We need a hydraulic lifting welding positioner for shops that weld heavy frames and housings one at a time. Their welders clamp a job down, then raise, tilt and turn it so every seam lies flat. We'd build about 40 a year, to order, often with a customer's small changes. It has to carry 5 t with the centre of mass 300 mm above the table and 200 mm off centre. The level table should be no higher than 1.45 m for loading and rise at least 700 mm. It must reach vertical at any height and 110° from level when low. Full lift or full tilt may take 75 s. Rotation is endless both ways, from 0.07 rpm for welding to 0.4 rpm for moving.

Customers have M20 T-slot clamps and jobs with bolt circles from 400 to 1,100 mm. Up to 700 A of welding current has to get back from the turning table without harming anything. If a hose bursts or the power fails, the load stays where it is. It works indoors among spatter and grinding dust, on a concrete floor, from a 400 V three-phase 16 A socket. With the empty table moving through its whole range it should fit in a bay 3.5 m long and 2.1 m wide, with any doors shut. The customer's crane lifts 4 t, so it must weigh less than that.

Price it for the middle of the market: cost matters, but a drooping table or a worn pivot after two years costs us more. We're a steel fabrication shop with a small machine shop. Our lathe swings 350 mm and our gear hobs stop at module 6.

## Design

**1. What 5 t does to each axis**

The load's centre lies 300 mm above the face and 200 mm off centre. With the face 248 mm from the tilt axis, that is √(548² + 200²) = 583 mm away.

- Rotation: 49 kN × 0.2 m = 9.8 kN m.
- Tilt: 49 kN × 0.583 m = 28.6 kN m, about 30 with the table's own weight.
- Lift: 49 kN × (1.675 + 0.583) m = 111 kN m. Head and table (1,355 kg) and boom (575 kg), both estimates, bring it to about 139.

**2. A boom, not a column**

A carriage on a column would keep the table's angle while lifting. But a level table must clear the column, so the tilt axis stands at least 0.8 m out. The carriage then carries 49 × 1.38 = 68 kN m, or 113 kN on each set of rollers 0.6 m apart, on 1.3 m of accurately machined guides. A boom needs two bored pivots.

The price is that lifting also tips the table, and the operator corrects it with the tilt. A long boom keeps this small: for 700 mm of lift, 1,675 mm swings 24° where 1,000 mm would swing 41°. The range of -3.6° to 24.7° gives 805 mm.

**3. Lift cylinders and the member under them**

Two 125 mm cylinders give 393 kN at 160 bar. Their shortest lever is 498 mm, so 196 kN m, about 185 after losses. The rated load needs 139 / 0.498 = 279 kN, or 114 bar before losses. The stiff boom keeps the pair in step.

Each cylinder then loads the main cross member with 140 kN, 610 mm from its end: 85 kN m. In the 180 × 20 square tube that is about 187 MPa at the corner, and 280 MPa if the load drives the cylinders to 170 bar. The rails' 150 × 12 tube would reach about 400 MPa at rated load, beyond S355's yield.

**4. Pivots held on both sides**

Each lift pivot carries about 110 kN. A pin held only by the 20 mm side plate would load that plate with about 8.5 kN m of bending. An inner bracket therefore takes half. The pins are 80 mm, quenched and tempered 42CrMo4, in greased bronze bushes at about 12 MPa. Thrust washers picked from 2 to 6 mm leave 0.5 mm of end play.

At the boom's tip, flanged trunnions enter from outside, each with eight M12 screws. They are overhung, but the head can be lifted straight in between the cheeks. At full tilt each takes about 95 kN from its cylinder, 77 mm from the cheek's middle: 7.3 kN m. Alone, the 25 mm cheek would lean by several degrees under that, but the bush's play of 0.11 mm over 123 mm allows only 0.05°. The stiff head therefore takes most of this moment, and the bush bears hardest at its ends. If the pressure there proves too high, the tips need an inner bearer.

**5. Tilting with oil too**

A gear segment of 0.4 m radius would see 30 / 0.4 = 75 kN on its teeth, over three times the rotation drive's load, at the same largest module. Two 110 mm cylinders do it instead, outside the head so that the reducer has the middle.

- Pushing from full tilt: 2 × 152 kN × 0.158 m = 48 kN m for 30 needed.
- Pulling out of a backward lean: 2 × 113 kN × 0.173 m = 39 kN m, 35 after losses, for 23 needed.

Each foot pin lies in one lug on the rear beam and a boss in the cheek. That leaves 106 mm between lug and cheek for a torch.

**6. Slow rotation without the pump**

An electric drive turns the table while the pump rests. A 2.2 kW motor gives 14.7 N m; × 470 × 0.35 reducer efficiency × 6 × 0.95 makes 13.8 kN m, which we rate at 13.5. Speed is 1,430 / 2,820 = 0.51 rpm, and about 0.05 at a tenth of the frequency. A separately driven fan cools the motor there.

Shaking can make a self-locking worm creep, so a spring-applied brake sits behind the motor. Holding the load takes 9,800 / 2,820 = 3.5 N m at most; the brake gives 8. It makes the motor 100 mm longer, which leaves 105 mm to the head's web. Brake and fan share one pair of wires: the brake is released, and the fan runs, only while the inverter turns the table.

The ring has 144 teeth and the pinion 24, module 6, because the hobs end there. The tooth force is 9.8 / 0.432 = 23 kN.

A four-point slewing ring replaces a shaft with two bearings. Every 100 mm of extra height would add 4.9 kN m to the tilt. The ring's open middle also leaves room for the welding return.

**7. A table that no lathe here can turn**

Three welded plates form six blind T-slots, 22 mm wide. Seat and face are milled after stress relief. Nuts hold from about 340 mm across, where they meet the pockets' round ends, to about 1,290, just short of the entry holes. One dowel and a spigot place the table on the ring.

**8. 700 A past the bearings**

Two 50 mm brushes run on a copper disc under the table: 700 / (2 × 19.6 cm²) = 18 A/cm². Two 70 mm² leads go to an insulated 50 × 10 copper bar, where the welder's cable is bolted on.

**9. Oil, hoses and cables**

The pump moves 9.5 cm³ × 1,440 rpm = 13.7 L/min, about 13 after leakage. The tilt cylinders take 12.4 L, so 57 s; the lift is throttled to about a minute. The tank stands between the side plates, which keeps the machine short; the cabinet hangs behind.

A counterbalance valve sits directly on each barrel, with no hose between. Eight DN10 hoses loop over an edge guard on the front wall. The table motor stays in the head, so its cable needs only a free loop, not a slip ring.

**10. Making 40 a year**

Nothing here pays for dies or castings. A customer's small change therefore needs new drawings and cutting files, but no tooling.

- Frame plates are laser-cut S355, beams sawn tube, bosses turned with stock to bore out.
- Base, boom, head and table are welded and stress-relieved before machining.
- Pivots are bored in line afterwards, with a portable or floor borer.
- No bar reaches the base and lift lugs, so they are bored to 60.2 mm first and welded on a mandrel.
- Bought: cylinders, valves, pump, motors, reducer, slewing ring, brushes, switchgear.

**11. Assembly and service**

1. Lower the power unit into the open base and pin the lift cylinders.
2. Crane in the boom; fit thrust washers, pivot pins and rods.
3. Hang the tilt cylinders, then screw on the deck.
4. Fit drive, ring and guard to the head on the bench.
5. Lift the head in; fit thrust washers, trunnions and crank pins.
6. Screw down the table, then fit the brushes through the head's open back.
7. Mount the cabinet; connect, fill, bleed and test under load.

Brushes and reducer come out through the head's back. The gear guard comes off only with the table, so a plug in its side lets grease in.

**12. Check against the brief**

- 5 t at 300 and 200 mm: all three drives have the torque by calculation; the structure, above all the overhung trunnions and the cheeks that hold them, is to be load-tested, once the pressure at the ends of the trunnions' bushes and the fatigue of the lugs' welds have been worked out.
- Loading height 1.45 m: met, 1.29 m. Lift 700 mm: met, 805.
- Vertical at any height: met, 97° at the top. 110° when low: met, 121° with the boom level.
- Travel in 75 s: met by calculation, about 60 s each.
- 0.07 to 0.4 rpm: met by calculation, 0.05 to 0.5; smoothness at the low end to be tested.
- M20 clamps on 400 to 1,100 mm: met, 340 to 1,290.
- 700 A: brushes rated 800 A; heating of the leads and stray current through the bearings to be tested.
- Load held: valves on the barrels, and for the table a self-locking worm with a spring-applied brake of 8 N m for the 3.5 needed; to be tested, also under vibration.
- 16 A socket: met, about 14 A with both motors at full load.
- Bay 3.5 × 2.1 m: met, 3.06 × 1.87.
- Under 4 t: met by estimate. The pieces add up to about 3.35 t, and oil, hoses and cables add less than 0.2 t; weigh the first one.
- Spatter, dust and two years' wear: the gear is guarded and the slewing ring sealed; wear of the pivots and the bare piston rods is to be tested.
- Drooping table: not shown. The sag of boom, head and table under 5 t is to be calculated, and sinking through valve leakage measured.
- Price: not costed; that takes quotes for the bought pieces and an estimate of our hours before release.

Weak spots:

- The load can hang 158 mm beyond the front feet. The machine's own weight holds it, but the six M20 floor anchors are not optional.
- Movement is hold-to-run only, but that doesn't save a helper's fingers. Deck and table therefore keep 28 mm apart, and the boom passes the side plates at 25 mm, the least that ISO 13854 gives for fingers; 20 mm could crush one. The tilt cylinders' barrels still pass the head's sides at 12 mm, so that gap needs a guard or more room.

design.py (build123d, millimetres) builds the pieces and their assembly, and ends with product, the parts list, where each made piece names the folder of its shop programs. Its other words: bodies: what moves as one, the first standing still; joins: how the copies of a body hold; joints: a tree, each at 0 in the pose drawn; loops: pins that close a linkage; couples: gears, screws, belts and cables; cables: drawn only; order: each copy with the way it comes from, and how far; show: about six seconds of the product at work; beside: lies by the product; carries: the load of its use; yearly: how many are made in a year; spec: the ratings, loads, sizes and flows of such a product; drives: what moves each axis; tools: tool points with their payload; unit: two parts of one bought reducer or screw. Part 1 of 4:

FILE: design.py
"""Three-axis hydraulic lifting welding positioner for 5 t: boom lift, head tilt, table rotation."""

import math

from build123d import *


# ---------------------------------------------------------------- axes
PIVOT = (135, 1150)  # lift axis, x and z
TIP = (1810, 1150)  # tilt axis
TILT = 70
LIFT_RANGE = (-3.6, 24.7)  # from stroke end to stroke end: 805 of height
TILT_RANGE = (-4.2, 121.4)  # against the boom, from stroke end to stroke end; it levels the table at any height

# ---------------------------------------------------------------- base
FOOT_T, FOOT_W, FOOT_HOLE, FOOT_HOLE_Y = 20, 215, 24, 185  # holes for M20 floor anchors
END_FOOT_L, END_FEET_X = 280, (135, 2095)
MIDDLE_FOOT_L, MIDDLE_FOOT_X = 235, 1295
RAIL, RAIL_WALL, RAIL_R = 150, 12, 20  # square hollow section
RAIL_IN = 720  # y of the rails' inner faces
RAIL_TOP = FOOT_T + RAIL
RAIL_X, NOSE_X, TOE_X, NOSE_ANGLE = 6, 2092, 2214, 35
CAP_T, CAP_INSET = 6, 4
VENT, VENT_X = 8, 400  # lets the air out while a tube is welded shut
EYE_W, EYE_T, EYE_HOLE, EYES_X = 65, 20, 30, (250, 1960)  # lifting eyes
MAIN, MAIN_WALL, MAIN_R, MAIN_X, MAIN_Z = 180, 20, 30, 1385, 95  # cross member under the lift cylinders
SADDLE_L, SADDLE_T, SADDLE_SNIPE = 280, 20, 35  # spreads each end of it over the rail
WALL, REAR_WALL_TOP = 8, 1200
REAR_WINDOW = (840, 640)  # the cabinet closes it
CROSS, CROSS_WALL, CROSS_R = 100, 8, 16
CROSS_X = (WALL + CROSS / 2, 840)
PLATE = 25  # cheeks, lugs and the head's face
SIDE_IN, SIDE_T, SIDE_TOP, SIDE_TOP_X, SIDE_FOOT_X, SIDE_ARC, SIDE_CORNER = 830, 20, 1255, 270, 890, 1450, 45  # the boom passes them with 25 for fingers, ISO 13854
FRONT_WALL_X, FRONT_WALL_H, FRONT_WALL_T, FRONT_WALL_LEAN = 865, 420, 12, 18  # it leads the side plates' toes into the rails
EDGE_GUARD_L = 1200  # where hoses and cable pass over that wall
BRACKET_T, BRACKET_Y, BRACKET_R, BRACKET_KNEE, BRACKET_FOOT = 20, 668, 75, 850, 84  # inner bearer of each pivot pin
TIE_T, TIE_Z, TIE_SNIPE = 15, 890, 12  # between bracket and side plate
BEARER_W, BEARER_T, BEARER_X, BEARER_Y = 80, 15, (30, 850), 245
FIT_UP = 0.3  # play of a boss in the plate that it is welded into
CLAMP_HOLE = 6.6  # for a screw that holds a plate while it is faced
EDGE_BREAK = 0.4  # on the cut edges that a hand meets: plates are chamfered on the router or tumbled, sheet and tube are brushed by hand

# ---------------------------------------------------------------- boom
CHEEK_IN, CHEEK_R, CHEEK_HEEL, CHEEK_HEEL_R = 780, 112, (380, 848), 60
BOOM_TOP = PIVOT[1] + CHEEK_R
LIFT_BEAM_W, LIFT_BEAM_H, LIFT_BEAM_WALL, LIFT_BEAM_R, LIFT_BEAM_X = 300, 200, 12, 20, 790
REAR_BEAM_X = 425  # of the rails' section
LIFT_LUG_TOP, LIFT_LUG_Z, LIFT_LUG_EAR = (615, 965), 1045, 115
TILT_LUG_TOP, TILT_LUG_Z = (300, 550), 1240
TILT_BOSS_D, TILT_BOSS_SPIGOT = 100, 84  # a boss in the cheek bears the pin's outer end, so a torch gets all round the rear beam
DECK_T, DECK_REAR, DECK_FRONT, DECK_SKIRT, DECK_SKIRT_ANGLE, DECK_LIP = 3, 88, 1225, 50, 45, 40  # head and table pass it with 25 or more for fingers, ISO 13854
DECK_SCREWS_X, DECK_SCREWS_Y = (200, 540, 880, 1185), 270

# ---------------------------------------------------------------- pivots, one size for lift and tilt
JOURNAL, JOURNAL_PLAY = 80, 0.07
BUSH_OD, BUSH_PRESS, BUSH_L, BUSH_FLANGE, BUSH_FLANGE_T, BUSH_LEAD = 92, 0.09, 123, 116, 5, 1
BUSH_BORE = JOURNAL + 0.12  # it closes by 0.08 as the bush is pressed in
GROOVE_D, GROOVE_W, GROOVE_AT = 83, 6, 33  # grease groove, from the flange's face
END_PLAY, THRUST_T, THRUST_BORE = 0.5, 4, 80.5  # each thrust washer is picked from 2 to 6 thick to leave that play
BOSS_D, BOSS_L = 130, 120
COLLAR_D, COLLAR_T, COLLAR_SPIGOT, COLLAR_PROUD = 120, 12, 104, 1
TIP_FACING_D, TIP_FACING = 230, 1.5  # both sides of a cheek's tip are faced square to the tilt axis
TIP_IN, TIP_OUT = CHEEK_IN + TIP_FACING, CHEEK_IN + PLATE - TIP_FACING
COLLAR_IN = SIDE_IN - COLLAR_PROUD
BOOM_BUSH_Y, HEAD_BUSH_Y = COLLAR_IN - THRUST_T - END_PLAY, TIP_IN - THRUST_T - END_PLAY  # the bushes' thrust faces
PIVOT_PIN_L = SIDE_IN + SIDE_T + COLLAR_T + 3 - BRACKET_Y  # from the keeper's face to the outer end
CAP_D, CAP_THICK, CAP_BOSS, CAP_BOSS_H, CAP_PCD, CAP_SCREWS = 190, 20, 90, 4, 150, 8  # trunnion flange
TRUNNION_L = TIP_OUT - HEAD_BUSH_Y + BUSH_L - 3.5
GREASE_WAY, GREASE_HOLE, GREASE_PAST, NIPPLE_THREAD, NIPPLE_THREAD_L = 9, 5, 5, 10, 9
PIN, PIN_PLAY, PIN_TAIL, LEAD_IN = 60, 0.06, 20, 2  # cylinder pins
KEEPER_L, KEEPER_W, KEEPER_T, KEEPER_PITCH, KEEPER_BITE = 100, 30, 8, 70, 8  # DIN 15058
SLOT_PLAY, BORE_LEAD = 0.3, 1
RELIEF_R, RELIEF_DEPTH, RELIEF_L = 1.2, 0.4, 4  # DIN 509 E undercut at a ground shoulder
LUG_R, LUG_GAP = 60, 62  # an eye has 4 a side to find its place between two weldments
LUG_BORE = PIN + 0.2  # no boring bar reaches the base and lift lugs: they are bored first and welded on a mandrel
PIN_L = 2 * PLATE + LUG_GAP + 3

# ---------------------------------------------------------------- cylinders
LIFT_FOOT, LIFT_HEAD, LIFT_Y = (1225, 100), (830, 950), 90
TILT_FOOT, TILT_Y = (450, 930), 705
CRANK = (315, -185)  # in the head: x along the table, z along its axis
LIFT_CYLINDER = dict(bore=125, rod=70, tube=146, stroke=315, closed=904, neck=90, base=50, piston=120, gland=130, pad=420)
TILT_CYLINDER = dict(bore=110, rod=56, tube=125, stroke=650, closed=1039, neck=80, base=25, piston=55, gland=65, pad=350)
ROD_EYE_D, ROD_EYE_W, ROD_EYE_NECK, ROD_THREAD, ROD_THREAD_L = 130, 44, 130, 48, 50
BALL_OD, BALL_OUTER_W, BALL_COLLAR, BALL_W = 90, 36, 70, 54  # spherical plain bearing 60 x 90 with a wide inner ring, in every cylinder eye
EYE_NIPPLE_Z = ROD_EYE_D / 2 + 1
BAR, HOLDING_BAR, CYLINDER_BAR = 160, 170, 210  # settings of the relief and the counterbalance valves; the cylinders' rating
PAD_H, VALVE_L, VALVE_W, VALVE_H, VALVE_SCREWS, VALVE_PORTS = 10, 100, 70, 50, (76, 50), 36  # counterbalance valves
PORT, PORT_DEPTH, HOSE = 18, 12, 17  # M18 x 1.5 ports, DN10 hose

# ---------------------------------------------------------------- head
HEAD_L, HEAD_IN, HEAD_SIDE_T = 1060, 615, 15
HEAD_TOP, HEAD_KNEE, HEAD_BOTTOM, HEAD_BOTTOM_L = 110, -185, -315, 870
HEAD_UNDER = HEAD_TOP - PLATE
WEB_T, WEB_Y, BOSS_IN = 20, 480, 470  # the webs hold the inner ends of the bosses
WEB_OUTLINE = [(-100, HEAD_UNDER), (-100, -80), (230, -275), (400, -275), (HEAD_L / 2 - WALL, -120), (HEAD_L / 2 - WALL, HEAD_UNDER)]
HEAD_BOSS_END = HEAD_BUSH_Y - BUSH_FLANGE_T
CRANK_BOSS_D, CRANK_BORE_L, CRANK_HEAD_D, CRANK_HEAD_T, CRANK_THREAD_L = 110, 110, 85, 12, 32
CRANK_BOSS_END = TILT_Y - LUG_GAP / 2
WINDOW_R, BRIDGE_W, SEAT_IN, SEAT_DEPTH = 280, 140, 295, 2

# ---------------------------------------------------------------- rotation
MODULE, RING_TEETH, PINION_TEETH, BACKLASH = 6, 144, 24, 0.15  # 108 and 18 teeth of module 8 are beyond the largest hob
RACE, RING_BORE, RING_H, RING_STEP, RING_INNER_PCD, RING_OUTER_PCD, RING_BOLTS = 740, 620, 80, 10, 676, 796, 24
RING_Z = HEAD_TOP - SEAT_DEPTH
CENTRES = MODULE * (RING_TEETH + PINION_TEETH) / 2
PINION_ANGLE = 53 * 360 / RING_TEETH
PINION_AT = (CENTRES * math.cos(math.radians(PINION_ANGLE)), CENTRES * math.sin(math.radians(PINION_ANGLE)))
PINION_Z, PINION_HUB, PINION_HUB_L, PINION_FACE, PINION_RECESS, PINION_RECESS_L = 93, 100, 21, 66, 88, 12
SPLINES, SHAFT, SPLINE_D, SPLINE_W = 8, 62, 72, 12  # ISO 14 medium series, centred on the 62; 41 MPa on the flanks at the rated torque
SPLINE_PLAY, SPLINE_TIP_PLAY = 0.03, 0.4
END_PLATE_D, END_PLATE_T = 85, 10
REDUCER_RATIO, REDUCER_SPIGOT, REDUCER_FLANGE_T, REDUCER_SCREWS = 470, 180, 22, (120, 370)  # with its pinion it comes out through the head's open back
WORM_X, WORM_Z, WORM_D, INPUT_Y = 140, -150, 56, -245
MOTOR_FLANGE, MOTOR_FLANGE_T, MOTOR_PCD, MOTOR_SPIGOT, MOTOR_SHAFT, MOTOR_SHAFT_L = 250, 13, 215, 180, 28, 60  # IEC 60072 FF215
TABLE_MOTOR = dict(fins=196, length=312, box_top=150, box=105, blower=190)  # frame 100L; behind it lie a brake and a fan with its own motor, which cools it at welding speed
PUMP_MOTOR = dict(fins=220, length=332, box_top=164, box=112, blower=0)  # frame 112M
GUARD_R, GUARD_NOSE_R, GUARD_T, GUARD_H, GUARD_FLANGE_T, GUARD_FLANGE = 455, 95, 2, 72, 3, (-5, 27)  # its lid lies 5 over the pinion and 10 under the table
GUARD_GAP = 5  # round the ring's neck
GUARD_PLUG, GUARD_PLUG_AT = 25, 25  # the teeth are greased through it; its place along the flank, from the nose
RING_NECK = MODULE * (RING_TEETH - 3.5)

# ---------------------------------------------------------------- table
TABLE_D, TABLE_STEP, TABLE_TURN = 1500, 8, 3 * 360 / RING_TEETH  # each plate stands back by a step for its weld
TABLE_CORE_D, TABLE_BACK_D = TABLE_D - 2 * TABLE_STEP, TABLE_D - 4 * TABLE_STEP
TABLE_FACE_T, TABLE_CORE_T, TABLE_BACK_T = 20, 20, 10
GEAR_RING_BORE = RACE - 0.9
TABLE_SEAT_D, TABLE_SEAT_BORE, TABLE_SEAT_T = 840, 700, 10  # faced flat to 0.15 after welding
TABLE_SPIGOT, TABLE_SPIGOT_H = GEAR_RING_BORE - 0.2, 5  # centres the table in the gear ring
TABLE_Z = RING_Z + RING_H
TABLE_BACK_Z = TABLE_Z + TABLE_SEAT_T
TABLE_CORE_TOP = TABLE_BACK_Z + TABLE_BACK_T + TABLE_CORE_T
TABLE_FACE_Z = TABLE_CORE_TOP + TABLE_FACE_T
SLOTS, SLOT_FROM, SLOT_TO, SLOT_W, SLOT_BACK_W, SLOT_ENTRY = 6, 160, 690, 22, 38, 52  # DIN 650 slots for M20; a 35 square DIN 508 nut passes the entry
DOWEL, DOWEL_L, DOWEL_IN, DOWEL_HOLE = 16, 40, 24, 16.5  # one dowel clocks the table on the ring
TABLE_CENTRE, CORE_CENTRE = 100, 90
TABLE_DATUM = 30  # bored with the seat; face, slots and centre are milled from it
PLUG_WELD, PLUG_WELDS_AT = 30, ((320, 9), (455, 15))  # tie back to core on both sides of the seat: radius, angle from each slot
HUB_WINDOW, HUB_WINDOW_AT, RIM_WINDOW, RIM_WINDOW_AT = 170, 255, (480, 220), 575  # in the core
TABLE_RINGS, TABLE_RING_DEPTH = range(125, 726, 75), 0.6  # centring rings, V-grooves of 90 degrees

# ---------------------------------------------------------------- welding current return
SLIP_RING_D, SLIP_RING_T, SLIP_RING_PCD, SLIP_SEAT_D, SLIP_SEAT_DEPTH = 200, 10, 64, 204, 2
SLIP_RING_Z = TABLE_BACK_Z + SLIP_SEAT_DEPTH - SLIP_RING_T
BRUSH_D, BRUSH_L, BRUSH_Y, LEAD_HOLE = 50, 40, 70, 16  # 18 A/cm2 at 700 A
HOLDER_D, HOLDER_H, HOLDER_FLOOR, HOLDER_FLANGE, HOLDER_FLANGE_T = 64, 95, 43, 110, 12  # each comes out through the head's open back
HOLDER_PITCH, HOLDER_SLEEVE, HOLDER_VENT, WASHER_8 = 88, 12, 12, 1.6
SPRING_D, SPRING_WIRE, SPRING_COILS, SPRING_FREE, SPRING_SEAT, SPRING_SEAT_DEPTH = 22, 1.8, 4, 38, 23, 3
SPRING_L = SLIP_RING_Z - BRUSH_L - HEAD_UNDER - HOLDER_FLOOR
EARTH_BAR_L, EARTH_BAR_W, EARTH_BAR_T, EARTH_BAR_Z = 320, 50, 10, -120  # each lug is bolted straight on the copper; the middle stud is for the welder's lead
INSULATOR_D, INSULATOR_H, INSULATOR_Y, INSULATOR_THREAD_L = 46, 50, 135, 16
LUG_T, WASHER_16, SPRING_WASHER_16, NUT_16 = 4, 3, 4, 14.8

# ---------------------------------------------------------------- power unit
TANK_X, TANK_L, TANK_W, TANK_H, TANK_T = 410, 580, 380, 230, 3
TANK_FLOOR_L, TANK_FLOOR_W, TANK_FLOOR_T, TANK_SCREW_PITCH, DRAIN_X = 600, 540, 6, 480, 230
DRAIN_BOSS_D, DRAIN_BOSS_T = 40, 15
RIM_OUT, RIM_IN, RIM_T, RIM_SCREWS = 25, 10, 8, 13
GASKET_T, GASKET_SQUEEZED, LID_T = 2, 1.6, 10
TANK_Z = RAIL_TOP + BEARER_T
LID_Z = TANK_Z + TANK_FLOOR_T + TANK_H + RIM_T + GASKET_SQUEEZED
PUMP_X, BELL_D, BELL_FLANGE, BELL_FLANGE_T, BELL_PCD, BELL_DEPTH = -130, 190, 300, 18, 276, 110
PUMP_SCREWS, PUMP_PORT_Z, PUMP_HALF = (72, 96), -60, 40
MANIFOLD_X, MANIFOLD_L, MANIFOLD_W, MANIFOLD_H, MANIFOLD_SCREWS = 170, 200, 80, 90, (176, 52)
STATIONS, PORT_LEVELS, P_PORT_X, GAUGE_X = (-40, 20), (22, 60), -62, 82
THROTTLE_H, SPOOL_VALVE_H, SPOOL_SCREWS = 40, 42, (31.5, 40.5)  # ISO 4401 size 03
FILLER, FILLER_AT, DIPSTICK_L = 24, (60, 135), 140
FILTER_AT, FILTER_HEAD, FILTER_HEAD_H, FILTER_BOWL, FILTER_BOWL_L = (60, -122), 72, 48, 58, 95
FILTER_PITCH, FILTER_EAR_T, FILTER_INLET_X, FILTER_INLET_Z = 90, 10, -42, 26
RETURN_SPLAY, RETURN_BEND = 30, 100  # the return hose's elbows lean apart, as DN10 2SC hose to EN 857 bends no tighter than R90
PIPE_D, PIPE_WALL, PIPE_BEND, UNION_L, UNION_SOCKET = 12, 1.5, 36, 30, 12

# ---------------------------------------------------------------- cabinet
CABINET_W, CABINET_H, CABINET_D, CABINET_Z, SHEET, RETURN = 1000, 800, 400, 635, 2, 25
CABINET_SCREWS, CABINET_HOLE = (920, 720), 10
CLINCH_HOLE = 5.4  # for M4 clinch nuts
DOOR_GAP, DOOR_LIP = 14, 15
SEAL_T, SEAL_W, SEAL_WALL, SEAL_INSET, SEAL_CORNER = 18, 14, 1.5, 11, 25  # hollow; squeezed by 4 it puts 55 N on each latch
HINGES, LATCHES_AT = (-270, 270), [(450, -250), (450, 250)]
CONTROLS = [(-330, 290), (-230, 290), (-150, 290), (-70, 290)]  # stop, reset, alarm, power; 22.3 holes
LOUVRE, LOUVRE_CUT, LOUVRE_SCREWS, FAN_AT, OUTLET_AT = 204, 164, 186, (240, 200), (300, 200)
SWITCH_AT, SWITCH_SCREWS = (-230, 200), 48
GLAND, GLAND_HOLE, MAINS_GLAND_AT = 20, 20.4, (-310, 140)
FLOOR_GLANDS = [(u, 150) for u in range(-330, 91, 70)]
EARTHING, SHELL_EARTH_AT, DOOR_EARTH_AT, RING_TERMINAL_T, LOCK_WASHER_T = 6, (-460, -200), (-440, -200), 0.8, 1.6  # protective earth
FRAME_EARTH_AT = (580, 300)  # on the rear wall
PANEL_W, PANEL_H, PANEL_SCREWS, STANDOFF_L, STANDOFF_D = 840, 660, (800, 620), 15, 8.7
DIN_L, DIN_U, DIN_ROWS, DUCT_ROWS, DIN_SCREWS = 500, -130, (220, 20, -200), (120, -90), 460
INVERTER_AT, INVERTER_SCREWS, TRANSFORMER_AT, TRANSFORMER_SCREWS = (280, 130), (60, 226), (280, -170), (90, 110)

# metric screws: pitch, clearance hole, counterbore
METRIC = {4: (0.7, 4.5, 8), 5: (0.8, 5.5, 10), 6: (1, 6.6, 11), 8: (1.25, 9, 15), 10: (1.5, 11, 18), 12: (1.75, 13.5, 20), 16: (2, 17.5, 26)}
CUT = Mode.SUBTRACT
BOTH, OUTER_MOUTH = (-1, 1), slice(-1, None)


# ================================================================ helpers
def clear(d):
    return METRIC[d][1]


def polar(r, angle, centre=(0, 0)):
    return centre[0] + r * math.cos(math.radians(angle)), centre[1] + r * math.sin(math.radians(angle))


def circle_of(pcd, count, start=0, centre=(0, 0)):
    return [polar(pcd / 2, start + k * 360 / count, centre) for k in range(count)]


def corners(pitches, centre=(0, 0)):
    return [(centre[0] + i * pitches[0] / 2, centre[1] + j * pitches[1] / 2) for i in BOTH for j in BOTH]


def tangent(point, centre, r, side):
    """Where a line from the point touches the circle."""
    dx, dy = point[0] - centre[0], point[1] - centre[1]
    return polar(r, math.degrees(math.atan2(dy, dx) + side * math.acos(r / math.hypot(dx, dy))), centre)


def block(x0, x1, y0, y1, z0, z1, mode=Mode.ADD):
    add(Solid.make_box(x1 - x0, y1 - y0, z1 - z0, Plane((x0, y0, z0))), mode=mode)


def round_bar(d, start, end, mode=Mode.ADD):
    way = Vector(end) - Vector(start)
    add(Solid.make_cylinder(d / 2, way.length, Plane(start, z_dir=way)), mode=mode)


def disc(d, z0, z1, mode=Mode.ADD):
    round_bar(d, (0, 0, z0), (0, 0, z1), mode)


def hex_bar(flats, start, end, mode=Mode.ADD):
    way = Vector(end) - Vector(start)
    outline = Wire.make_polygon([polar(flats / math.sqrt(3), a) for a in range(0, 360, 60)])
    add(Solid.extrude(Plane(start, z_dir=way) * Face(outline), way), mode=mode)


def holes(points, d, z0, z1):
    add([Solid.make_cylinder(d / 2, z1 - z0, Plane((x, y, z0))) for x, y in points], mode=CUT)


def circles(points, d):
    with Locations(*points):
        Circle(d / 2, mode=CUT)


def vertices_at(sketch, *points):
    return [sketch.vertices().sort_by_distance((*p, 0))[0] for p in points]


def hollow_section(w, h, wall, r):
    with BuildSketch(Plane.YZ) as section:
        RectangleRounded(w, h, r)
        RectangleRounded(w - 2 * wall, h - 2 * wall, r - wall, mode=CUT)
    return section.sketch


def folded(points, t, plane):
    """The section of a sheet whose middle runs through the points, bent at an inner radius of its thickness."""
    with BuildSketch(plane) as section:
        with BuildLine():
            FilletPolyline(*points, radius=1.5 * t)
        trace(line_width=t)
    return section.sketch


def gear_outline(teeth, rounded_root):
    """Involute teeth of 20 degrees, one of them centred on +x; a rounded root is the fillet that the hob's tip leaves."""
    alpha, pitch_r = math.radians(20), MODULE * teeth / 2
    base_r, root_r, tip_r = pitch_r * math.cos(alpha), pitch_r - 1.25 * MODULE, pitch_r + MODULE
    half = (math.pi * MODULE / 2 - BACKLASH) / (2 * pitch_r) + math.tan(alpha) - alpha
    involute = lambda r: (r, half - math.tan(math.acos(base_r / r)) + math.acos(base_r / r))
    fillet_points = []
    if rounded_root:
        rho = 0.2 * MODULE
        depth = 1.25 * MODULE - rho
        across = math.pi * MODULE / 4 - BACKLASH / 2 + depth * math.tan(alpha) + rho / math.cos(alpha)
        for k in range(6):
            lean = k * (math.pi / 2 - alpha) / 5
            x, y = pitch_r - depth - rho * math.cos(lean), -(depth * math.tan(lean) + rho * math.sin(lean))
            fillet_points.append((math.hypot(x, y), math.atan2(y, x) + (across + depth * math.tan(lean)) / pitch_r))
    low, steps = (fillet_points[-1][0], 6) if rounded_root else (root_r, 2)
    flank = [involute(low + (tip_r - low) * (k / steps) ** (1.5 if rounded_root else 1)) for k in range(steps + 1)]
    curves = [fillet_points, [fillet_points[-1], *flank[1:]]] if rounded_root else [flank]
    edges = []
    for n in range(teeth):
        at = lambda r, a, turn=2 * math.pi * n / teeth: Vector(*polar(r, math.degrees(turn + a)))
        for side in BOTH:
            for curve in curves:
                points = [at(r, side * a) for r, a in curve]
                edges.append(Edge.make_spline(points) if rounded_root else Edge.make_three_point_arc(*points))
        edges.append(Edge.make_three_point_arc(at(tip_r, -flank[-1][1]), at(tip_r, 0), at(tip_r, flank[-1][1])))
        start = curves[0][0][1]
        edges.append(Edge.make_three_point_arc(at(root_r, start), at(root_r, math.pi / teeth), at(root_r, 2 * math.pi / teeth - start)))
    return Face(Wire(edges))


def lead_in(part, d, mouths=slice(None)):
    """Chamfers the mouths of the bore of that diameter, counted from below."""
    rims = part.edges().filter_by(GeomType.CIRCLE).filter_by(lambda e: e.is_closed and abs(2 * e.radius - d) < 0.01).sort_by(Axis.Z)
    chamfer(rims[mouths], BORE_LEAD)


def break_edges(sheet, t):
    """Breaks both edges of each cut face of a folded sheet."""
    cut_faces = sheet.faces().filter_by(GeomType.PLANE).filter_by(lambda f: 2 * f.area < t * f.outer_wire().length)
    chamfer(cut_faces.edges().filter_by(lambda e: abs(e.length - t) > 0.01), EDGE_BREAK)


def break_rim(plate):
    """Breaks both edges of a plate's outline."""
    chamfer([edge for face in plate.faces().filter_by(Plane.XY) for edge in face.outer_wire().edges()], EDGE_BREAK)


def keeper_holes(pin_at, d, angle):
    middle = polar(d / 2 - KEEPER_BITE + SLOT_PLAY + KEEPER_W / 2, angle, pin_at)
    return [polar(KEEPER_PITCH / 2, angle + 90 * s, middle) for s in BOTH]


def keeper_slot(d):
    block(d / 2 - KEEPER_BITE, d, -d, d, -SLOT_PLAY, KEEPER_T + SLOT_PLAY, CUT)


def relief(d):
    """The undercut of a journal below a shoulder at z = 0."""
    r, root = d / 2, d / 2 - RELIEF_DEPTH
    with BuildSketch(Plane.XZ) as section:
        Polygon((r, -RELIEF_L), (r + 2, -RELIEF_L), (r + 2, 0), (root, 0), (root, 1.5 - RELIEF_L), align=None)
        fillet(vertices_at(section, (root, 0)), RELIEF_R)
    return section.sketch


def grease_way(mouth, level):
    """An axial way from the nipple's thread at the mouth to a cross hole at that level."""
    way = math.copysign(1, level - mouth)
    disc(GREASE_WAY, mouth, level + GREASE_PAST * way, CUT)
    disc(NIPPLE_THREAD, mouth, mouth + NIPPLE_THREAD_L * way, CUT)
    round_bar(GREASE_HOLE, (0, 0, level), (-JOURNAL, 0, level), CUT)


# ================================================================ base
NOSE_DROP = (TOE_X - NOSE_X) * math.tan(math.radians(NOSE_ANGLE))
NOSE_L = (TOE_X - NOSE_X) / math.cos(math.radians(NOSE_ANGLE))
TANK_SCREWS = corners((TANK_SCREW_PITCH, 2 * BEARER_Y))
CABINET_HOLES = corners(CABINET_SCREWS, (0, CABINET_Z))


def make_rail():
    with BuildPart() as rail:
        extrude(hollow_section(RAIL, RAIL, RAIL_WALL, RAIL_R), TOE_X - RAIL_X)
        chamfer([edge for end in rail.faces().filter_by(Plane.YZ) for edge in end.outer_wire().edges()], EDGE_BREAK)
        with BuildSketch(Plane.XZ):
            Polygon((NOSE_X - RAIL_X, RAIL / 2), (TOE_X - RAIL_X, RAIL / 2 - NOSE_DROP), (TOE_X - RAIL_X, RAIL / 2), align=None)
        extrude(amount=RAIL, both=True, mode=CUT)
        slope = polar(1, -NOSE_ANGLE)
        with BuildSketch(Plane((NOSE_X - RAIL_X, 0, RAIL / 2), (0, 1, 0), (slope[0], 0, slope[1]))):
            with GridLocations(RAIL, 0, 2, 1):
                RegularPolygon(EDGE_BREAK, 4)  # breaks the slope's two side edges
        extrude(amount=NOSE_L + RAIL_WALL, mode=CUT)
        holes([(VENT_X, 0)], VENT, -RAIL / 2, 0)
    return rail.part


def make_rail_cap():
    with BuildPart() as cap:
        with BuildSketch():
            RectangleRounded(RAIL - 2 * CAP_INSET, RAIL - 2 * CAP_INSET, RAIL_R - CAP_INSET)
        extrude(amount=CAP_T)
    return cap.part


def nose_cover(length):
    with BuildSketch() as cover:
        Rectangle(length, RAIL - 2 * CAP_INSET, align=(Align.MIN, Align.CENTER))
        fillet(cover.vertices().group_by(Axis.X)[-1], RAIL_R - CAP_INSET)
    return cover.sketch


def make_nose_plate():
    with BuildPart() as plate:
        extrude(nose_cover(NOSE_L - 2.5 * CAP_INSET), CAP_T)
    return plate.part


def make_toe_plate():
    with BuildPart() as plate:
        extrude(nose_cover(RAIL - NOSE_DROP - CAP_INSET), CAP_T)
    return plate.part


def foot(length):
    with BuildSketch() as outline:
        Rectangle(length, FOOT_W, align=(Align.CENTER, Align.MIN))
        fillet(outline.vertices(), 5)
        circles([(0, FOOT_HOLE_Y)], FOOT_HOLE)
    return outline.sketch


def make_end_foot():
    with BuildPart() as plate:
        extrude(foot(END_FOOT_L), FOOT_T)
    return plate.part


def make_middle_foot():
    with BuildPart() as plate:
        extrude(foot(MIDDLE_FOOT_L), FOOT_T)
    return plate.part


def make_lifting_eye():
    with BuildPart() as eye:
        with BuildSketch() as outline:
            Rectangle(EYE_W, RAIL, align=(Align.CENTER, Align.MIN))
            fillet(outline.vertices().group_by(Axis.Y)[-1], EYE_HOLE)
            circles([(0, RAIL - 35)], EYE_HOLE)
        extrude(amount=EYE_T)
    return eye.part


def make_main_cross_member():
    with BuildPart() as tube:
        extrude(hollow_section(MAIN, MAIN, MAIN_WALL, MAIN_R), RAIL_IN - SADDLE_T, both=True)
        holes([(VENT_X, 0)], VENT, -MAIN / 2, 0)
    return tube.part


def make_saddle_plate():
    with BuildPart() as saddle:
        with BuildSketch() as outline:
            Rectangle(SADDLE_L, MAIN)
            chamfer(outline.vertices(), SADDLE_SNIPE)
        extrude(amount=SADDLE_T)
    return saddle.part


def make_cross_tube():
    with BuildPart() as tube:
        extrude(hollow_section(CROSS, CROSS, CROSS_WALL, CROSS_R), RAIL_IN, both=True)
        holes([(VENT_X, 0)], VENT, -CROSS / 2, 0)
    return tube.part


def make_side_plate():
    with BuildPart() as plate:
        with BuildSketch() as outline:
            with BuildLine():
                Polyline((SIDE_TOP_X, SIDE_TOP), (0, SIDE_TOP), (0, RAIL_TOP), (SIDE_FOOT_X, RAIL_TOP))
                RadiusArc((SIDE_TOP_X, SIDE_TOP), (SIDE_FOOT_X, RAIL_TOP), SIDE_ARC)
            make_face()
            fillet(vertices_at(outline, (0, SIDE_TOP), (SIDE_TOP_X, SIDE_TOP)), SIDE_CORNER)
            circles([PIVOT], COLLAR_SPIGOT + FIT_UP)
        extrude(amount=SIDE_T)
        break_rim(plate)
    return plate.part


def make_pivot_collar():
    with BuildPart() as collar:
        disc(COLLAR_D, 0, COLLAR_T)
        disc(COLLAR_SPIGOT, -SIDE_T - COLLAR_PROUD, 0)
        chamfer(collar.edges().filter_by(GeomType.CIRCLE).sort_by(Axis.Z)[-1], LEAD_IN)
        disc(JOURNAL, -SIDE_T - COLLAR_PROUD, COLLAR_T, CUT)
        lead_in(collar, JOURNAL, OUTER_MOUTH)
    return collar.part


def make_pivot_bracket():
    front, shoulder = PIVOT[0] + BRACKET_R, (WALL, PIVOT[1] - 30)
    with BuildPart() as bracket:
        with BuildSketch():
            Polygon((WALL, RAIL_TOP), (WALL + BRACKET_FOOT, RAIL_TOP), (front, BRACKET_KNEE), (front, PIVOT[1]), tangent(shoulder, PIVOT, BRACKET_R, -1), shoulder, align=None)
            with Locations(PIVOT):
                Circle(BRACKET_R)
            circles([PIVOT], JOURNAL)
            circles(keeper_holes(PIVOT, JOURNAL, -90), 12)
        extrude(amount=BRACKET_T)
        lead_in(bracket, JOURNAL)
    return bracket.part


def make_bracket_tie():
    with BuildPart() as tie:
        with BuildSketch() as outline:
            Rectangle(PIVOT[0] + BRACKET_R - WALL, SIDE_IN - BRACKET_Y - BRACKET_T, align=(Align.MIN, Align.CENTER))
            chamfer(outline.vertices().group_by(Axis.X)[0], TIE_SNIPE)  # clears the rear wall's welds
        extrude(amount=TIE_T)
    return tie.part


def make_rear_wall():
    with BuildPart() as wall:
        with BuildSketch():
            with Locations((0, RAIL_TOP)):
                Rectangle(2 * SIDE_IN, REAR_WALL_TOP - RAIL_TOP, align=(Align.CENTER, Align.MIN))
                Rectangle(2 * RAIL_IN, CROSS / 2, align=(Align.CENTER, Align.MAX))  # lap on the rear cross tube
            with Locations((0, CABINET_Z)):
                RectangleRounded(*REAR_WINDOW, 50, mode=CUT)
            circles(CABINET_HOLES, 8)
            circles([FRAME_EARTH_AT], EARTHING)
        extrude(amount=WALL)
    return wall.part


def make_front_wall():
    with BuildPart() as wall:
        with BuildSketch():
            Rectangle(2 * SIDE_IN, FRONT_WALL_H, align=(Align.CENTER, Align.MIN))
        extrude(amount=FRONT_WALL_T)
    return wall.part


def make_base_lug():
    low, high = [(MAIN_X - MAIN / 2 + MAIN_R / 2, MAIN_Z + s * MAIN / 2) for s in BOTH]  # it grips the cross member's corners
    with BuildPart() as lug:
        with BuildSketch():
            with Locations(LIFT_FOOT):
                Circle(LUG_R)
            Polygon(tangent(low, LIFT_FOOT, LUG_R, -1), low, high, tangent(high, LIFT_FOOT, LUG_R, 1), align=None)
            with Locations((MAIN_X, MAIN_Z)):
                RectangleRounded(MAIN, MAIN, MAIN_R, mode=CUT)
            circles([LIFT_FOOT], LUG_BORE)
            circles(keeper_holes(LIFT_FOOT, PIN, 0), 12)
        extrude(amount=PLATE)
        lead_in(lug, LUG_BORE)
    return lug.part


def make_tank_bearer():
    with BuildPart() as bearer:
        block(*BEARER_X, -BEARER_W / 2, BEARER_W / 2, -BEARER_T / 2, BEARER_T / 2)
        holes([(TANK_X + s * TANK_SCREW_PITCH / 2, 0) for s in BOTH], 10, -BEARER_T, BEARER_T)
    return bearer.part


# ================================================================ pins and bushes
PIVOT_GREASE_Z = -(BOOM_BUSH_Y - GROOVE_AT - BRACKET_Y)
TRUNNION_GREASE_Z = -(TIP_OUT - HEAD_BUSH_Y + GROOVE_AT)
CAP_HOLES = circle_of(CAP_PCD, CAP_SCREWS, 22.5)
SINK_12 = 12.5  # depth of a counterbore for M12


def ends_of(part):
    rims = part.edges().filter_by(GeomType.CIRCLE).sort_by(Axis.Z)
    return [rims[0], rims[-1]]


def make_pivot_bush():
    with BuildPart() as bush:
        disc(BUSH_OD + BUSH_PRESS, -BUSH_L, 0)
        chamfer(ends_of(bush)[0], BUSH_LEAD)
        disc(BUSH_FLANGE, -BUSH_FLANGE_T, 0)
        disc(BUSH_BORE, -BUSH_L, 0, CUT)
        chamfer(bush.edges().group_by(Axis.Z)[-1].sort_by(SortBy.RADIUS)[0], BUSH_LEAD)
        disc(GROOVE_D, -GROOVE_AT - GROOVE_W / 2, -GROOVE_AT + GROOVE_W / 2, CUT)
    return bush.part


def make_thrust_washer():
    with BuildPart() as washer:
        disc(BUSH_FLANGE, 0, THRUST_T)
        disc(THRUST_BORE, 0, THRUST_T, CUT)
    return washer.part


def make_pivot_pin():
    with BuildPart() as pin:
        disc(JOURNAL - JOURNAL_PLAY, -PIVOT_PIN_L, PIN_TAIL)
        chamfer(ends_of(pin), LEAD_IN)
        keeper_slot(JOURNAL)
        grease_way(-PIVOT_PIN_L, PIVOT_GREASE_Z)
    return pin.part


def make_cylinder_pin():
    with BuildPart() as pin:
        disc(PIN - PIN_PLAY, -PIN_L, PIN_TAIL)
        chamfer(ends_of(pin), LEAD_IN)
        keeper_slot(PIN)
    return pin.part


def make_keeper_plate():
    with BuildPart() as keeper:
        with BuildSketch():
            RectangleRounded(KEEPER_W, KEEPER_L, 3)
            circles([(0, s * KEEPER_PITCH / 2) for s in BOTH], clear(12))
        extrude(amount=KEEPER_T)
    return keeper.part


def make_trunnion():
    with BuildPart() as trunnion:
        disc(CAP_D, 0, CAP_THICK)
        disc(JOURNAL - JOURNAL_PLAY, -TRUNNION_L, 0)
        chamfer(ends_of(trunnion), LEAD_IN)
        chamfer(trunnion.faces().filter_by(Plane.XY).sort_by(Axis.Z)[1].outer_wire().edges(), EDGE_BREAK)
        revolve(relief(JOURNAL - JOURNAL_PLAY), Axis.Z, mode=CUT)
        disc(CAP_BOSS, CAP_THICK, CAP_THICK + CAP_BOSS_H)
        fillet(trunnion.edges(Select.LAST).filter_by(GeomType.CIRCLE).sort_by(Axis.Z)[0], RELIEF_R)
        chamfer(ends_of(trunnion)[1], EDGE_BREAK)
        holes(CAP_HOLES, clear(12), 0, CAP_THICK)
        holes(CAP_HOLES, METRIC[12][2], CAP_THICK - SINK_12, CAP_THICK)
        grease_way(CAP_THICK + CAP_BOSS_H, TRUNNION_GREASE_Z)
    return trunnion.part


def make_crank_pin():
    end = -LUG_GAP - CRANK_BORE_L
    with BuildPart() as pin:
        disc(CRANK_HEAD_D, 0, CRANK_HEAD_T)
        disc(PIN - PIN_PLAY, end, 0)
        chamfer(ends_of(pin), LEAD_IN)
        revolve(relief(PIN - PIN_PLAY), Axis.Z, mode=CUT)
        disc(14, end, end + CRANK_THREAD_L + 6, CUT)
        disc(16, end, end + CRANK_THREAD_L, CUT)
    return pin.part


# ================================================================ boom
CHEEK_MID = CHEEK_IN + PLATE / 2
DECK_HOLES = [(x, s * CHEEK_MID) for x in DECK_SCREWS_X for s in BOTH] + [(x, s * DECK_SCREWS_Y) for x in (REAR_BEAM_X, LIFT_BEAM_X) for s in BOTH]
DECK_THREAD_L = 16
CHEEK_CLAMPS = [(TIP[0] - TIP_FACING_D / 2 - 15, TIP[1] + s * CHEEK_R / 2) for s in BOTH]
TILT_BOSS_L = CHEEK_IN - TILT_Y - LUG_GAP / 2


def make_cheek():
    with BuildPart() as cheek:
        with BuildSketch() as outline:
            Polygon((PIVOT[0], BOOM_TOP), tangent(CHEEK_HEEL, PIVOT, CHEEK_R, -1), CHEEK_HEEL, tangent(CHEEK_HEEL, TIP, CHEEK_R, 1), (TIP[0], BOOM_TOP), align=None)
            with Locations(PIVOT, TIP):
                Circle(CHEEK_R)
            fillet(vertices_at(outline, CHEEK_HEEL), CHEEK_HEEL_R)
            circles([PIVOT], BOSS_D + FIT_UP)
            circles([TILT_FOOT], TILT_BOSS_SPIGOT + FIT_UP)
            circles([TIP], JOURNAL)
            circles(CHEEK_CLAMPS, CLAMP_HOLE)
            circles(circle_of(CAP_PCD, CAP_SCREWS, 22.5, TIP), 12)
        extrude(amount=PLATE)
        break_rim(cheek)
        for z in (0, PLATE - TIP_FACING):
            holes([TIP], TIP_FACING_D, z, z + TIP_FACING)
        chamfer(cheek.edges().filter_by(GeomType.CIRCLE).filter_by(lambda e: abs(e.radius - CHEEK_R) < 0.01 and e.center().X > TIP[0]), EDGE_BREAK)
        lead_in(cheek, JOURNAL)
        for x in DECK_SCREWS_X:
            round_bar(5, (x, BOOM_TOP, PLATE / 2), (x, BOOM_TOP - DECK_THREAD_L - 4, PLATE / 2), CUT)
            round_bar(6, (x, BOOM_TOP, PLATE / 2), (x, BOOM_TOP - DECK_THREAD_L, PLATE / 2), CUT)
    return cheek.part


def make_boom_boss():
    with BuildPart() as boss:
        disc(BOSS_D, -BOSS_L, 0)
        chamfer(ends_of(boss), LEAD_IN)
        disc(BUSH_OD, -BOSS_L, 0, CUT)
        lead_in(boss, BUSH_OD, OUTER_MOUTH)
    return boss.part


def make_tilt_boss():
    """Its shoulder lies on the cheek's inner face, at z = 0."""
    with BuildPart() as boss:
        disc(TILT_BOSS_D, 0, TILT_BOSS_L)
        disc(TILT_BOSS_SPIGOT, -PLATE, 0)
        chamfer(ends_of(boss), LEAD_IN)
        disc(PIN, -PLATE, TILT_BOSS_L, CUT)
        lead_in(boss, PIN, OUTER_MOUTH)
    return boss.part


def make_lift_beam():
    with BuildPart() as beam:
        extrude(hollow_section(LIFT_BEAM_W, LIFT_BEAM_H, LIFT_BEAM_WALL, LIFT_BEAM_R), CHEEK_IN, both=True)
        holes([(s * DECK_SCREWS_Y, 0) for s in BOTH], 6, 0, LIFT_BEAM_H)
    return beam.part


def make_rear_beam():
    with BuildPart() as beam:
        extrude(hollow_section(RAIL, RAIL, RAIL_WALL, RAIL_R), CHEEK_IN, both=True)
        holes([(s * DECK_SCREWS_Y, 0) for s in BOTH], 6, 0, RAIL)
    return beam.part


def hanging_lug(pin_at, bore, top, z):
    rear, front = (top[0], z), (top[1], z)
    with BuildSketch() as outline:
        Polygon(rear, tangent(rear, pin_at, LUG_R, 1), tangent(front, pin_at, LUG_R, -1), front, align=None)
        with Locations(pin_at):
            Circle(LUG_R)
        circles([pin_at], bore)
        circles(keeper_holes(pin_at, PIN, 90), 12)
    return outline.sketch


def make_lift_lug():
    with BuildPart() as lug:
        extrude(hanging_lug(LIFT_HEAD, LUG_BORE, LIFT_LUG_TOP, LIFT_LUG_Z), PLATE)
        block(*LIFT_LUG_TOP, LIFT_LUG_Z, LIFT_LUG_Z + LIFT_LUG_EAR, 0, PLATE)
        with BuildSketch():
            with Locations((LIFT_BEAM_X, BOOM_TOP - LIFT_BEAM_H / 2)):
                RectangleRounded(LIFT_BEAM_W + FIT_UP, LIFT_BEAM_H, LIFT_BEAM_R)  # its ears lead the thrust into the beam's side walls
        extrude(amount=PLATE, mode=CUT)
        lead_in(lug, LUG_BORE)
    return lug.part


def make_tilt_lug():
    with BuildPart() as lug:
        extrude(hanging_lug(TILT_FOOT, PIN, TILT_LUG_TOP, TILT_LUG_Z), PLATE)
        with BuildSketch():
            with Locations((REAR_BEAM_X, BOOM_TOP - RAIL / 2)):
                RectangleRounded(RAIL + FIT_UP, RAIL, RAIL_R)  # it straddles the rear beam
        extrude(amount=PLATE, mode=CUT)
        lead_in(lug, PIN)
    return lug.part


DECK_HALF, DECK_LIP_HALF, DECK_HOLE = CHEEK_IN + PLATE, CHEEK_IN - 5, 8
DECK_PATH = [polar(DECK_SKIRT, 180 + DECK_SKIRT_ANGLE, (DECK_REAR, DECK_T / 2)), (DECK_REAR, DECK_T / 2), (DECK_FRONT - DECK_T / 2, DECK_T / 2), (DECK_FRONT - DECK_T / 2, DECK_T - DECK_LIP)]


def make_deck():
    with BuildPart() as deck:
        extrude(folded(DECK_PATH, DECK_T, Plane.XZ), DECK_HALF, both=True)
        break_edges(deck, DECK_T)
        for y in (DECK_LIP_HALF, -DECK_HALF):
            block(DECK_FRONT - 2 * DECK_T, DECK_FRONT, y, y + DECK_HALF - DECK_LIP_HALF, -DECK_LIP, DECK_T, CUT)  # the lip hangs between the cheeks
        holes(DECK_HOLES, DECK_HOLE, 0, DECK_T)
    return deck.part


# ================================================================ head
RING_START = 180 / RING_BOLTS
INNER_HOLES = circle_of(RING_INNER_PCD, RING_BOLTS, RING_START)
OUTER_HOLES = circle_of(RING_OUTER_PCD, RING_BOLTS, RING_START)
REDUCER_HOLES = corners(REDUCER_SCREWS, (-REDUCER_SCREWS[0] / 2, 0))
FACE_SCREWS = [(PINION_AT[0] + x, PINION_AT[1] + y) for x, y in REDUCER_HOLES]
GUARD_LEAN = math.degrees(math.acos((GUARD_R - GUARD_NOSE_R) / CENTRES))  # where the straight flanks leave the arcs
GUARD_HOLES = [polar(GUARD_R + 15, a) for a in range(50, 311, 52)] + [(CENTRES + GUARD_NOSE_R + 15, 0)]
GUARD_TAPS = [polar(math.hypot(x, y), math.degrees(math.atan2(y, x)) + PINION_ANGLE) for x, y in GUARD_HOLES]
HOLDER_HOLES = circle_of(HOLDER_PITCH, 2)
BRUSHES = [(0, s * BRUSH_Y) for s in BOTH]
HOLDER_TAPS = [(x, y) for _, y in BRUSHES for x, _ in HOLDER_HOLES]
SEAT_D, SPIGOT_BORE = GEAR_RING_BORE, REDUCER_SPIGOT + 0.06
CLIP_AT = (240, -245)  # on the web


def make_head_side():
    with BuildPart() as side:
        with BuildSketch():
            half = [(HEAD_BOTTOM_L / 2, HEAD_BOTTOM), (HEAD_L / 2, HEAD_KNEE), (HEAD_L / 2, HEAD_TOP)]
            Polygon(*half, *[(-x, z) for x, z in half[::-1]], align=None)
            circles([(0, 0)], BOSS_D + FIT_UP)
            circles([CRANK], CRANK_BOSS_D + FIT_UP)
        extrude(amount=HEAD_SIDE_T)
    return side.part


def make_head_web():
    with BuildPart() as web:
        with BuildSketch():
            Polygon(*WEB_OUTLINE, align=None)
            circles([(0, 0)], BOSS_D + FIT_UP)
            circles([CRANK], CRANK_BOSS_D + FIT_UP)
            circles([CLIP_AT], 6)
        extrude(amount=WEB_T)
    return web.part


def make_head_face():
    with BuildPart() as face:
        with BuildSketch():
            Rectangle(HEAD_L, 2 * HEAD_IN)
            Circle(WINDOW_R, mode=CUT)
            Rectangle(BRIDGE_W, 2 * WINDOW_R + 20)  # the bridge carries the brush holders
            circles([PINION_AT], SPIGOT_BORE)
            circles(INNER_HOLES + FACE_SCREWS, 16)
            circles(GUARD_TAPS, 6)
            circles(HOLDER_TAPS, 8)
            circles(BRUSHES, HOLDER_D + 2)
        extrude(amount=PLATE)
        with BuildSketch(Plane.XY.offset(PLATE)):
            Circle(SEAT_D / 2)  # register of the slewing ring
            Circle(SEAT_IN, mode=CUT)
        extrude(amount=-SEAT_DEPTH, mode=CUT)
    return face.part


def end_wall():
    with BuildSketch() as outline:
        with Locations((0, HEAD_KNEE)):
            Rectangle(2 * HEAD_IN, HEAD_UNDER - HEAD_KNEE, align=(Align.CENTER, Align.MIN))
    return outline.sketch


def make_head_rear_wall():
    with BuildPart() as wall:
        extrude(end_wall(), WALL)
    return wall.part


def make_head_front_wall():
    with BuildPart() as wall:
        extrude(end_wall(), WALL)
        holes([(s * INSULATOR_Y, EARTH_BAR_Z) for s in BOTH], clear(10), 0, WALL)
    return wall.part


def make_trunnion_boss():
    with BuildPart() as boss:
        disc(BOSS_D, BOSS_IN - HEAD_BOSS_END, 0)
        chamfer(ends_of(boss), LEAD_IN)
        disc(JOURNAL, BOSS_IN - HEAD_BOSS_END, 0, CUT)
        disc(BUSH_OD, -BOSS_L, 0, CUT)
        lead_in(boss, BUSH_OD, OUTER_MOUTH)
    return boss.part


def make_crank_boss():
    with BuildPart() as boss:
        disc(CRANK_BOSS_D, BOSS_IN - CRANK_BOSS_END, 0)
        chamfer(ends_of(boss), LEAD_IN)
        disc(clear(16), BOSS_IN - CRANK_BOSS_END, 0, CUT)
        disc(PIN, -CRANK_BORE_L, 0, CUT)
        lead_in(boss, PIN, OUTER_MOUTH)
    return boss.part


PINION_L = PINION_HUB_L + PINION_FACE


def spline(play=0):
    with BuildSketch() as section:
        with PolarLocations(SPLINE_D / 2, SPLINES):
            Rectangle(SPLINE_D / 2, SPLINE_W - play)
        Circle(SPLINE_D / 2, mode=Mode.INTERSECT)
        Circle((SHAFT - play) / 2)
    return section.sketch


def make_pinion():
    with BuildPart() as pinion:
        extrude(Pos(0, 0, PINION_HUB_L) * gear_outline(PINION_TEETH, True), PINION_FACE, dir=(0, 0, 1))
        disc(PINION_HUB, 0, PINION_HUB_L)
        fillet(pinion.edges(Select.LAST).filter_by(GeomType.CIRCLE).sort_by(Axis.Z)[-1], RELIEF_R)
        disc(SHAFT, 0, PINION_L, CUT)
        chamfer(pinion.edges().group_by(Axis.Z)[0].sort_by(SortBy.RADIUS)[0], 1)
        disc(PINION_RECESS, PINION_L - PINION_RECESS_L, PINION_L, CUT)
        fillet(pinion.edges(Select.LAST).filter_by(GeomType.CIRCLE).filter_by(lambda e: e.radius > SHAFT / 2).sort_by(Axis.Z)[0], RELIEF_R)
        extrude(spline(), PINION_L, mode=CUT)
    return pinion.part


COUNTERSINK_12 = 27


def make_end_plate():
    with BuildPart() as plate:
        disc(END_PLATE_D, -END_PLATE_T, 0)
        CounterSinkHole(clear(12) / 2, COUNTERSINK_12 / 2, END_PLATE_T, 90)
    return plate.part


def guard_outline(grow):
    """Round the ring gear and the pinion, which lies on +x."""
    big, small = GUARD_R + grow, GUARD_NOSE_R + grow
    with BuildSketch() as outline:
        with BuildLine():
            ThreePointArc(polar(big, GUARD_LEAN), (-big, 0), polar(big, -GUARD_LEAN))
            ThreePointArc(polar(small, -GUARD_LEAN, (CENTRES, 0)), (CENTRES + small, 0), polar(small, GUARD_LEAN, (CENTRES, 0)))
            for s in BOTH:
                Line(polar(big, s * GUARD_LEAN), polar(small, s * GUARD_LEAN, (CENTRES, 0)))
        make_face()
    return outline.sketch


def make_guard_flange():
    with BuildPart() as flange:
        extrude(guard_outline(GUARD_FLANGE[1]), GUARD_FLANGE_T)
        extrude(guard_outline(GUARD_FLANGE[0]), GUARD_FLANGE_T, mode=CUT)
        holes(GUARD_HOLES, 7, 0, GUARD_FLANGE_T)
    return flange.part


GUARD_PLUG_XY = polar(GUARD_PLUG_AT, -GUARD_LEAN - 90, polar(GUARD_NOSE_R + GUARD_T, -GUARD_LEAN, (CENTRES, 0)))

def make_guard_band():
    with BuildPart() as band:
        extrude(guard_outline(GUARD_T), GUARD_H)
        extrude(guard_outline(0), GUARD_H, mode=CUT)
        round_bar(GUARD_PLUG, *[(*polar(s * 2 * GUARD_T, -GUARD_LEAN, GUARD_PLUG_XY), GUARD_H / 2) for s in BOTH], CUT)
    return band.part


def make_guard_lid():
    """Keeps fingers and spatter out of the teeth."""
    with BuildPart() as lid:
        extrude(guard_outline(GUARD_T + 3), GUARD_FLANGE_T)
        disc(RING_NECK + 2 * GUARD_GAP, 0, GUARD_FLANGE_T, CUT)
    return lid.part


# ================================================================ table
# Three welded plates form the blind T-slots, and seat and face are milled, as the lathe swings 350 only
DOWEL_AT = polar(RING_OUTER_PCD / 2, 180 / SLOTS)
SEAT_CLAMPS = circle_of(TABLE_SEAT_BORE + 18, 6)
SLOT_ENTRIES = circle_of(2 * SLOT_TO, SLOTS)
PLUG_WELDS = [p for r, angle in PLUG_WELDS_AT for s in BOTH for p in circle_of(2 * r, SLOTS, s * angle)]
SLIP_RING_HOLES = circle_of(SLIP_RING_PCD, 4, 45)


def table_disc(d, slot_w):
    with BuildSketch() as outline:
        Circle(d / 2)
        with PolarLocations((SLOT_FROM + SLOT_TO) / 2, SLOTS):
            SlotCenterToCenter(SLOT_TO - SLOT_FROM, slot_w, mode=CUT)
        circles(SLOT_ENTRIES, SLOT_ENTRY)
    return outline.sketch


def make_table_face():
    with BuildPart() as face:
        extrude(table_disc(TABLE_D, SLOT_W), TABLE_FACE_T)
        holes([(0, 0)], TABLE_CENTRE, 0, TABLE_FACE_T)
        break_rim(face)
        holes(OUTER_HOLES, METRIC[16][2], 0, TABLE_FACE_T)
        with BuildSketch(Plane.XZ):
            with Locations(*[(r, TABLE_FACE_T + TABLE_RING_DEPTH) for r in TABLE_RINGS]):
                RegularPolygon(2 * TABLE_RING_DEPTH, 4)
        revolve(axis=Axis.Z, mode=CUT)
    return face.part


def make_table_core():
    with BuildPart() as core:
        with BuildSketch():
            add(table_disc(TABLE_CORE_D, SLOT_BACK_W))
            Circle(CORE_CENTRE / 2, mode=CUT)
            circles(circle_of(2 * HUB_WINDOW_AT, SLOTS, 180 / SLOTS), HUB_WINDOW)  # the windows' rims are welded to the face
            with PolarLocations(RIM_WINDOW_AT, SLOTS, 180 / SLOTS):
                SlotOverall(*RIM_WINDOW, rotation=90, mode=CUT)
            circles(OUTER_HOLES, clear(16))
        extrude(amount=TABLE_CORE_T)
        break_rim(core)
    return core.part


def make_table_back():
    """Closes the slots against fingers; spatter falls out through their entries."""
    with BuildPart() as back:
        with BuildSketch():
            Circle(TABLE_BACK_D / 2)
            Circle(TABLE_DATUM / 2, mode=CUT)
            circles(SLOT_ENTRIES, SLOT_ENTRY)
            circles(PLUG_WELDS, PLUG_WELD)
            circles(OUTER_HOLES, clear(16))
            circles([DOWEL_AT], DOWEL_HOLE)
            circles(SLIP_RING_HOLES, 8)
        extrude(amount=TABLE_BACK_T)
        break_rim(back)
        disc(SLIP_SEAT_D, 0, SLIP_SEAT_DEPTH, CUT)
    return back.part


def make_table_seat_ring():
    """Welded on the table's back at z = 0; seat and spigot face +z."""
    with BuildPart() as ring:
        disc(TABLE_SEAT_D, 0, TABLE_SEAT_T)
        disc(TABLE_SPIGOT, 0, TABLE_SEAT_T + TABLE_SPIGOT_H)
        chamfer(ends_of(ring)[1], BORE_LEAD)
        disc(TABLE_SEAT_BORE, 0, TABLE_SEAT_T + TABLE_SPIGOT_H, CUT)
        holes(SEAT_CLAMPS, CLAMP_HOLE, 0, TABLE_SEAT_T + TABLE_SPIGOT_H)
        holes(OUTER_HOLES, clear(16), 0, TABLE_SEAT_T)
        holes([(DOWEL_AT[0], -DOWEL_AT[1])], DOWEL_HOLE, 0, TABLE_SEAT_T)
    return ring.part


# ================================================================ welding current return
def make_slip_ring():
    with BuildPart() as ring:
        disc(SLIP_RING_D, 0, SLIP_RING_T)
        holes(SLIP_RING_HOLES, clear(8), 0, SLIP_RING_T)
    return ring.part


BRUSH_BORE = BRUSH_D + 0.5
HOLDER_VENTS = [(x, y, HOLDER_FLOOR + (SPRING_L + SPRING_SEAT_DEPTH) / 2) for x, y in circle_of(HOLDER_D, 4)]
EARTH_STUDS_AT, INSULATORS_AT = [(-BRUSH_Y, 0), (BRUSH_Y, 0), (0, 0)], [(s * INSULATOR_Y, 0) for s in BOTH]


def make_brush_holder():
    with BuildPart() as holder:
        disc(HOLDER_D, 0, HOLDER_H)
        chamfer(ends_of(holder)[1], BORE_LEAD)
        disc(HOLDER_FLANGE, -HOLDER_FLANGE_T, 0)
        disc(BRUSH_BORE, HOLDER_FLOOR + SPRING_SEAT_DEPTH, HOLDER_H, CUT)
        disc(SPRING_SEAT, HOLDER_FLOOR, HOLDER_H, CUT)
        for vent in HOLDER_VENTS:
            round_bar(HOLDER_VENT, (0, 0, vent[2]), vent, CUT)
        disc(LEAD_HOLE, -HOLDER_FLANGE_T, HOLDER_H, CUT)
        holes(HOLDER_HOLES, HOLDER_SLEEVE + 0.2, -HOLDER_FLANGE_T, 0)
    return holder.part


def make_brush_spring():
    with BuildPart() as spring:
        disc(SPRING_D, 0, SPRING_L)
        disc(SPRING_D - 2 * SPRING_WIRE, 0, SPRING_L, CUT)
    return spring.part


def make_earth_bar():
    with BuildPart() as bar:
        with BuildSketch():
            Rectangle(EARTH_BAR_L, EARTH_BAR_W)
            circles(EARTH_STUDS_AT, clear(16))
            circles(INSULATORS_AT, clear(10))
        extrude(amount=EARTH_BAR_T)
    return bar.part


# ================================================================ oil tank
# Bell housing and manifold are bedded on the lid in flange sealant, which isn't drawn
LID_HOLES = [(x, s * (TANK_W / 2 + RIM_SCREWS)) for x in (-240, -80, 80, 240) for s in BOTH] + corners((TANK_L + 2 * RIM_SCREWS, 200))
TANK_PATH = [(i * (TANK_L - TANK_T) / 2, j * (TANK_W - TANK_T) / 2) for i, j in ((0, -1), (1, -1), (1, 1), (0, 1))]
BELL_HOLES = circle_of(BELL_PCD, 4)
MANIFOLD_HOLES = corners(MANIFOLD_SCREWS)
FILTER_HOLES = circle_of(FILTER_PITCH, 2, 90)
LID_TAPS = [(PUMP_X + x, y) for x, y in BELL_HOLES] + [(MANIFOLD_X + x, y) for x, y in MANIFOLD_HOLES] + circle_of(FILTER_PITCH, 2, 90, FILTER_AT)
PIPE_RUN = MANIFOLD_X + P_PORT_X - (PUMP_X + PUMP_HALF + UNION_L - UNION_SOCKET)
PIPE_RISE = BELL_DEPTH - PUMP_PORT_Z - UNION_L + UNION_SOCKET


def make_tank_floor():
    with BuildPart() as floor:
        with BuildSketch():
            RectangleRounded(TANK_FLOOR_L, TANK_FLOOR_W, 10)
            circles(TANK_SCREWS, 12)
            circles([(DRAIN_X, 0)], PORT + 2)
        extrude(amount=TANK_FLOOR_T)
    return floor.part


def make_drain_boss():
    with BuildPart() as boss:
        disc(DRAIN_BOSS_D, 0, DRAIN_BOSS_T)
        disc(PORT, 0, DRAIN_BOSS_T, CUT)
    return boss.part


def make_tank_wall():
    with BuildPart() as wall:
        extrude(folded(TANK_PATH, TANK_T, Plane.XY), TANK_H, dir=(0, 0, 1))
    return wall.part


def tank_mouth(hole):
    with BuildSketch() as frame:
        RectangleRounded(TANK_L + 2 * RIM_OUT, TANK_W + 2 * RIM_OUT, 15)
        RectangleRounded(TANK_L - 2 * RIM_IN, TANK_W - 2 * RIM_IN, 10, mode=CUT)
        circles(LID_HOLES, hole)
    return frame.sketch
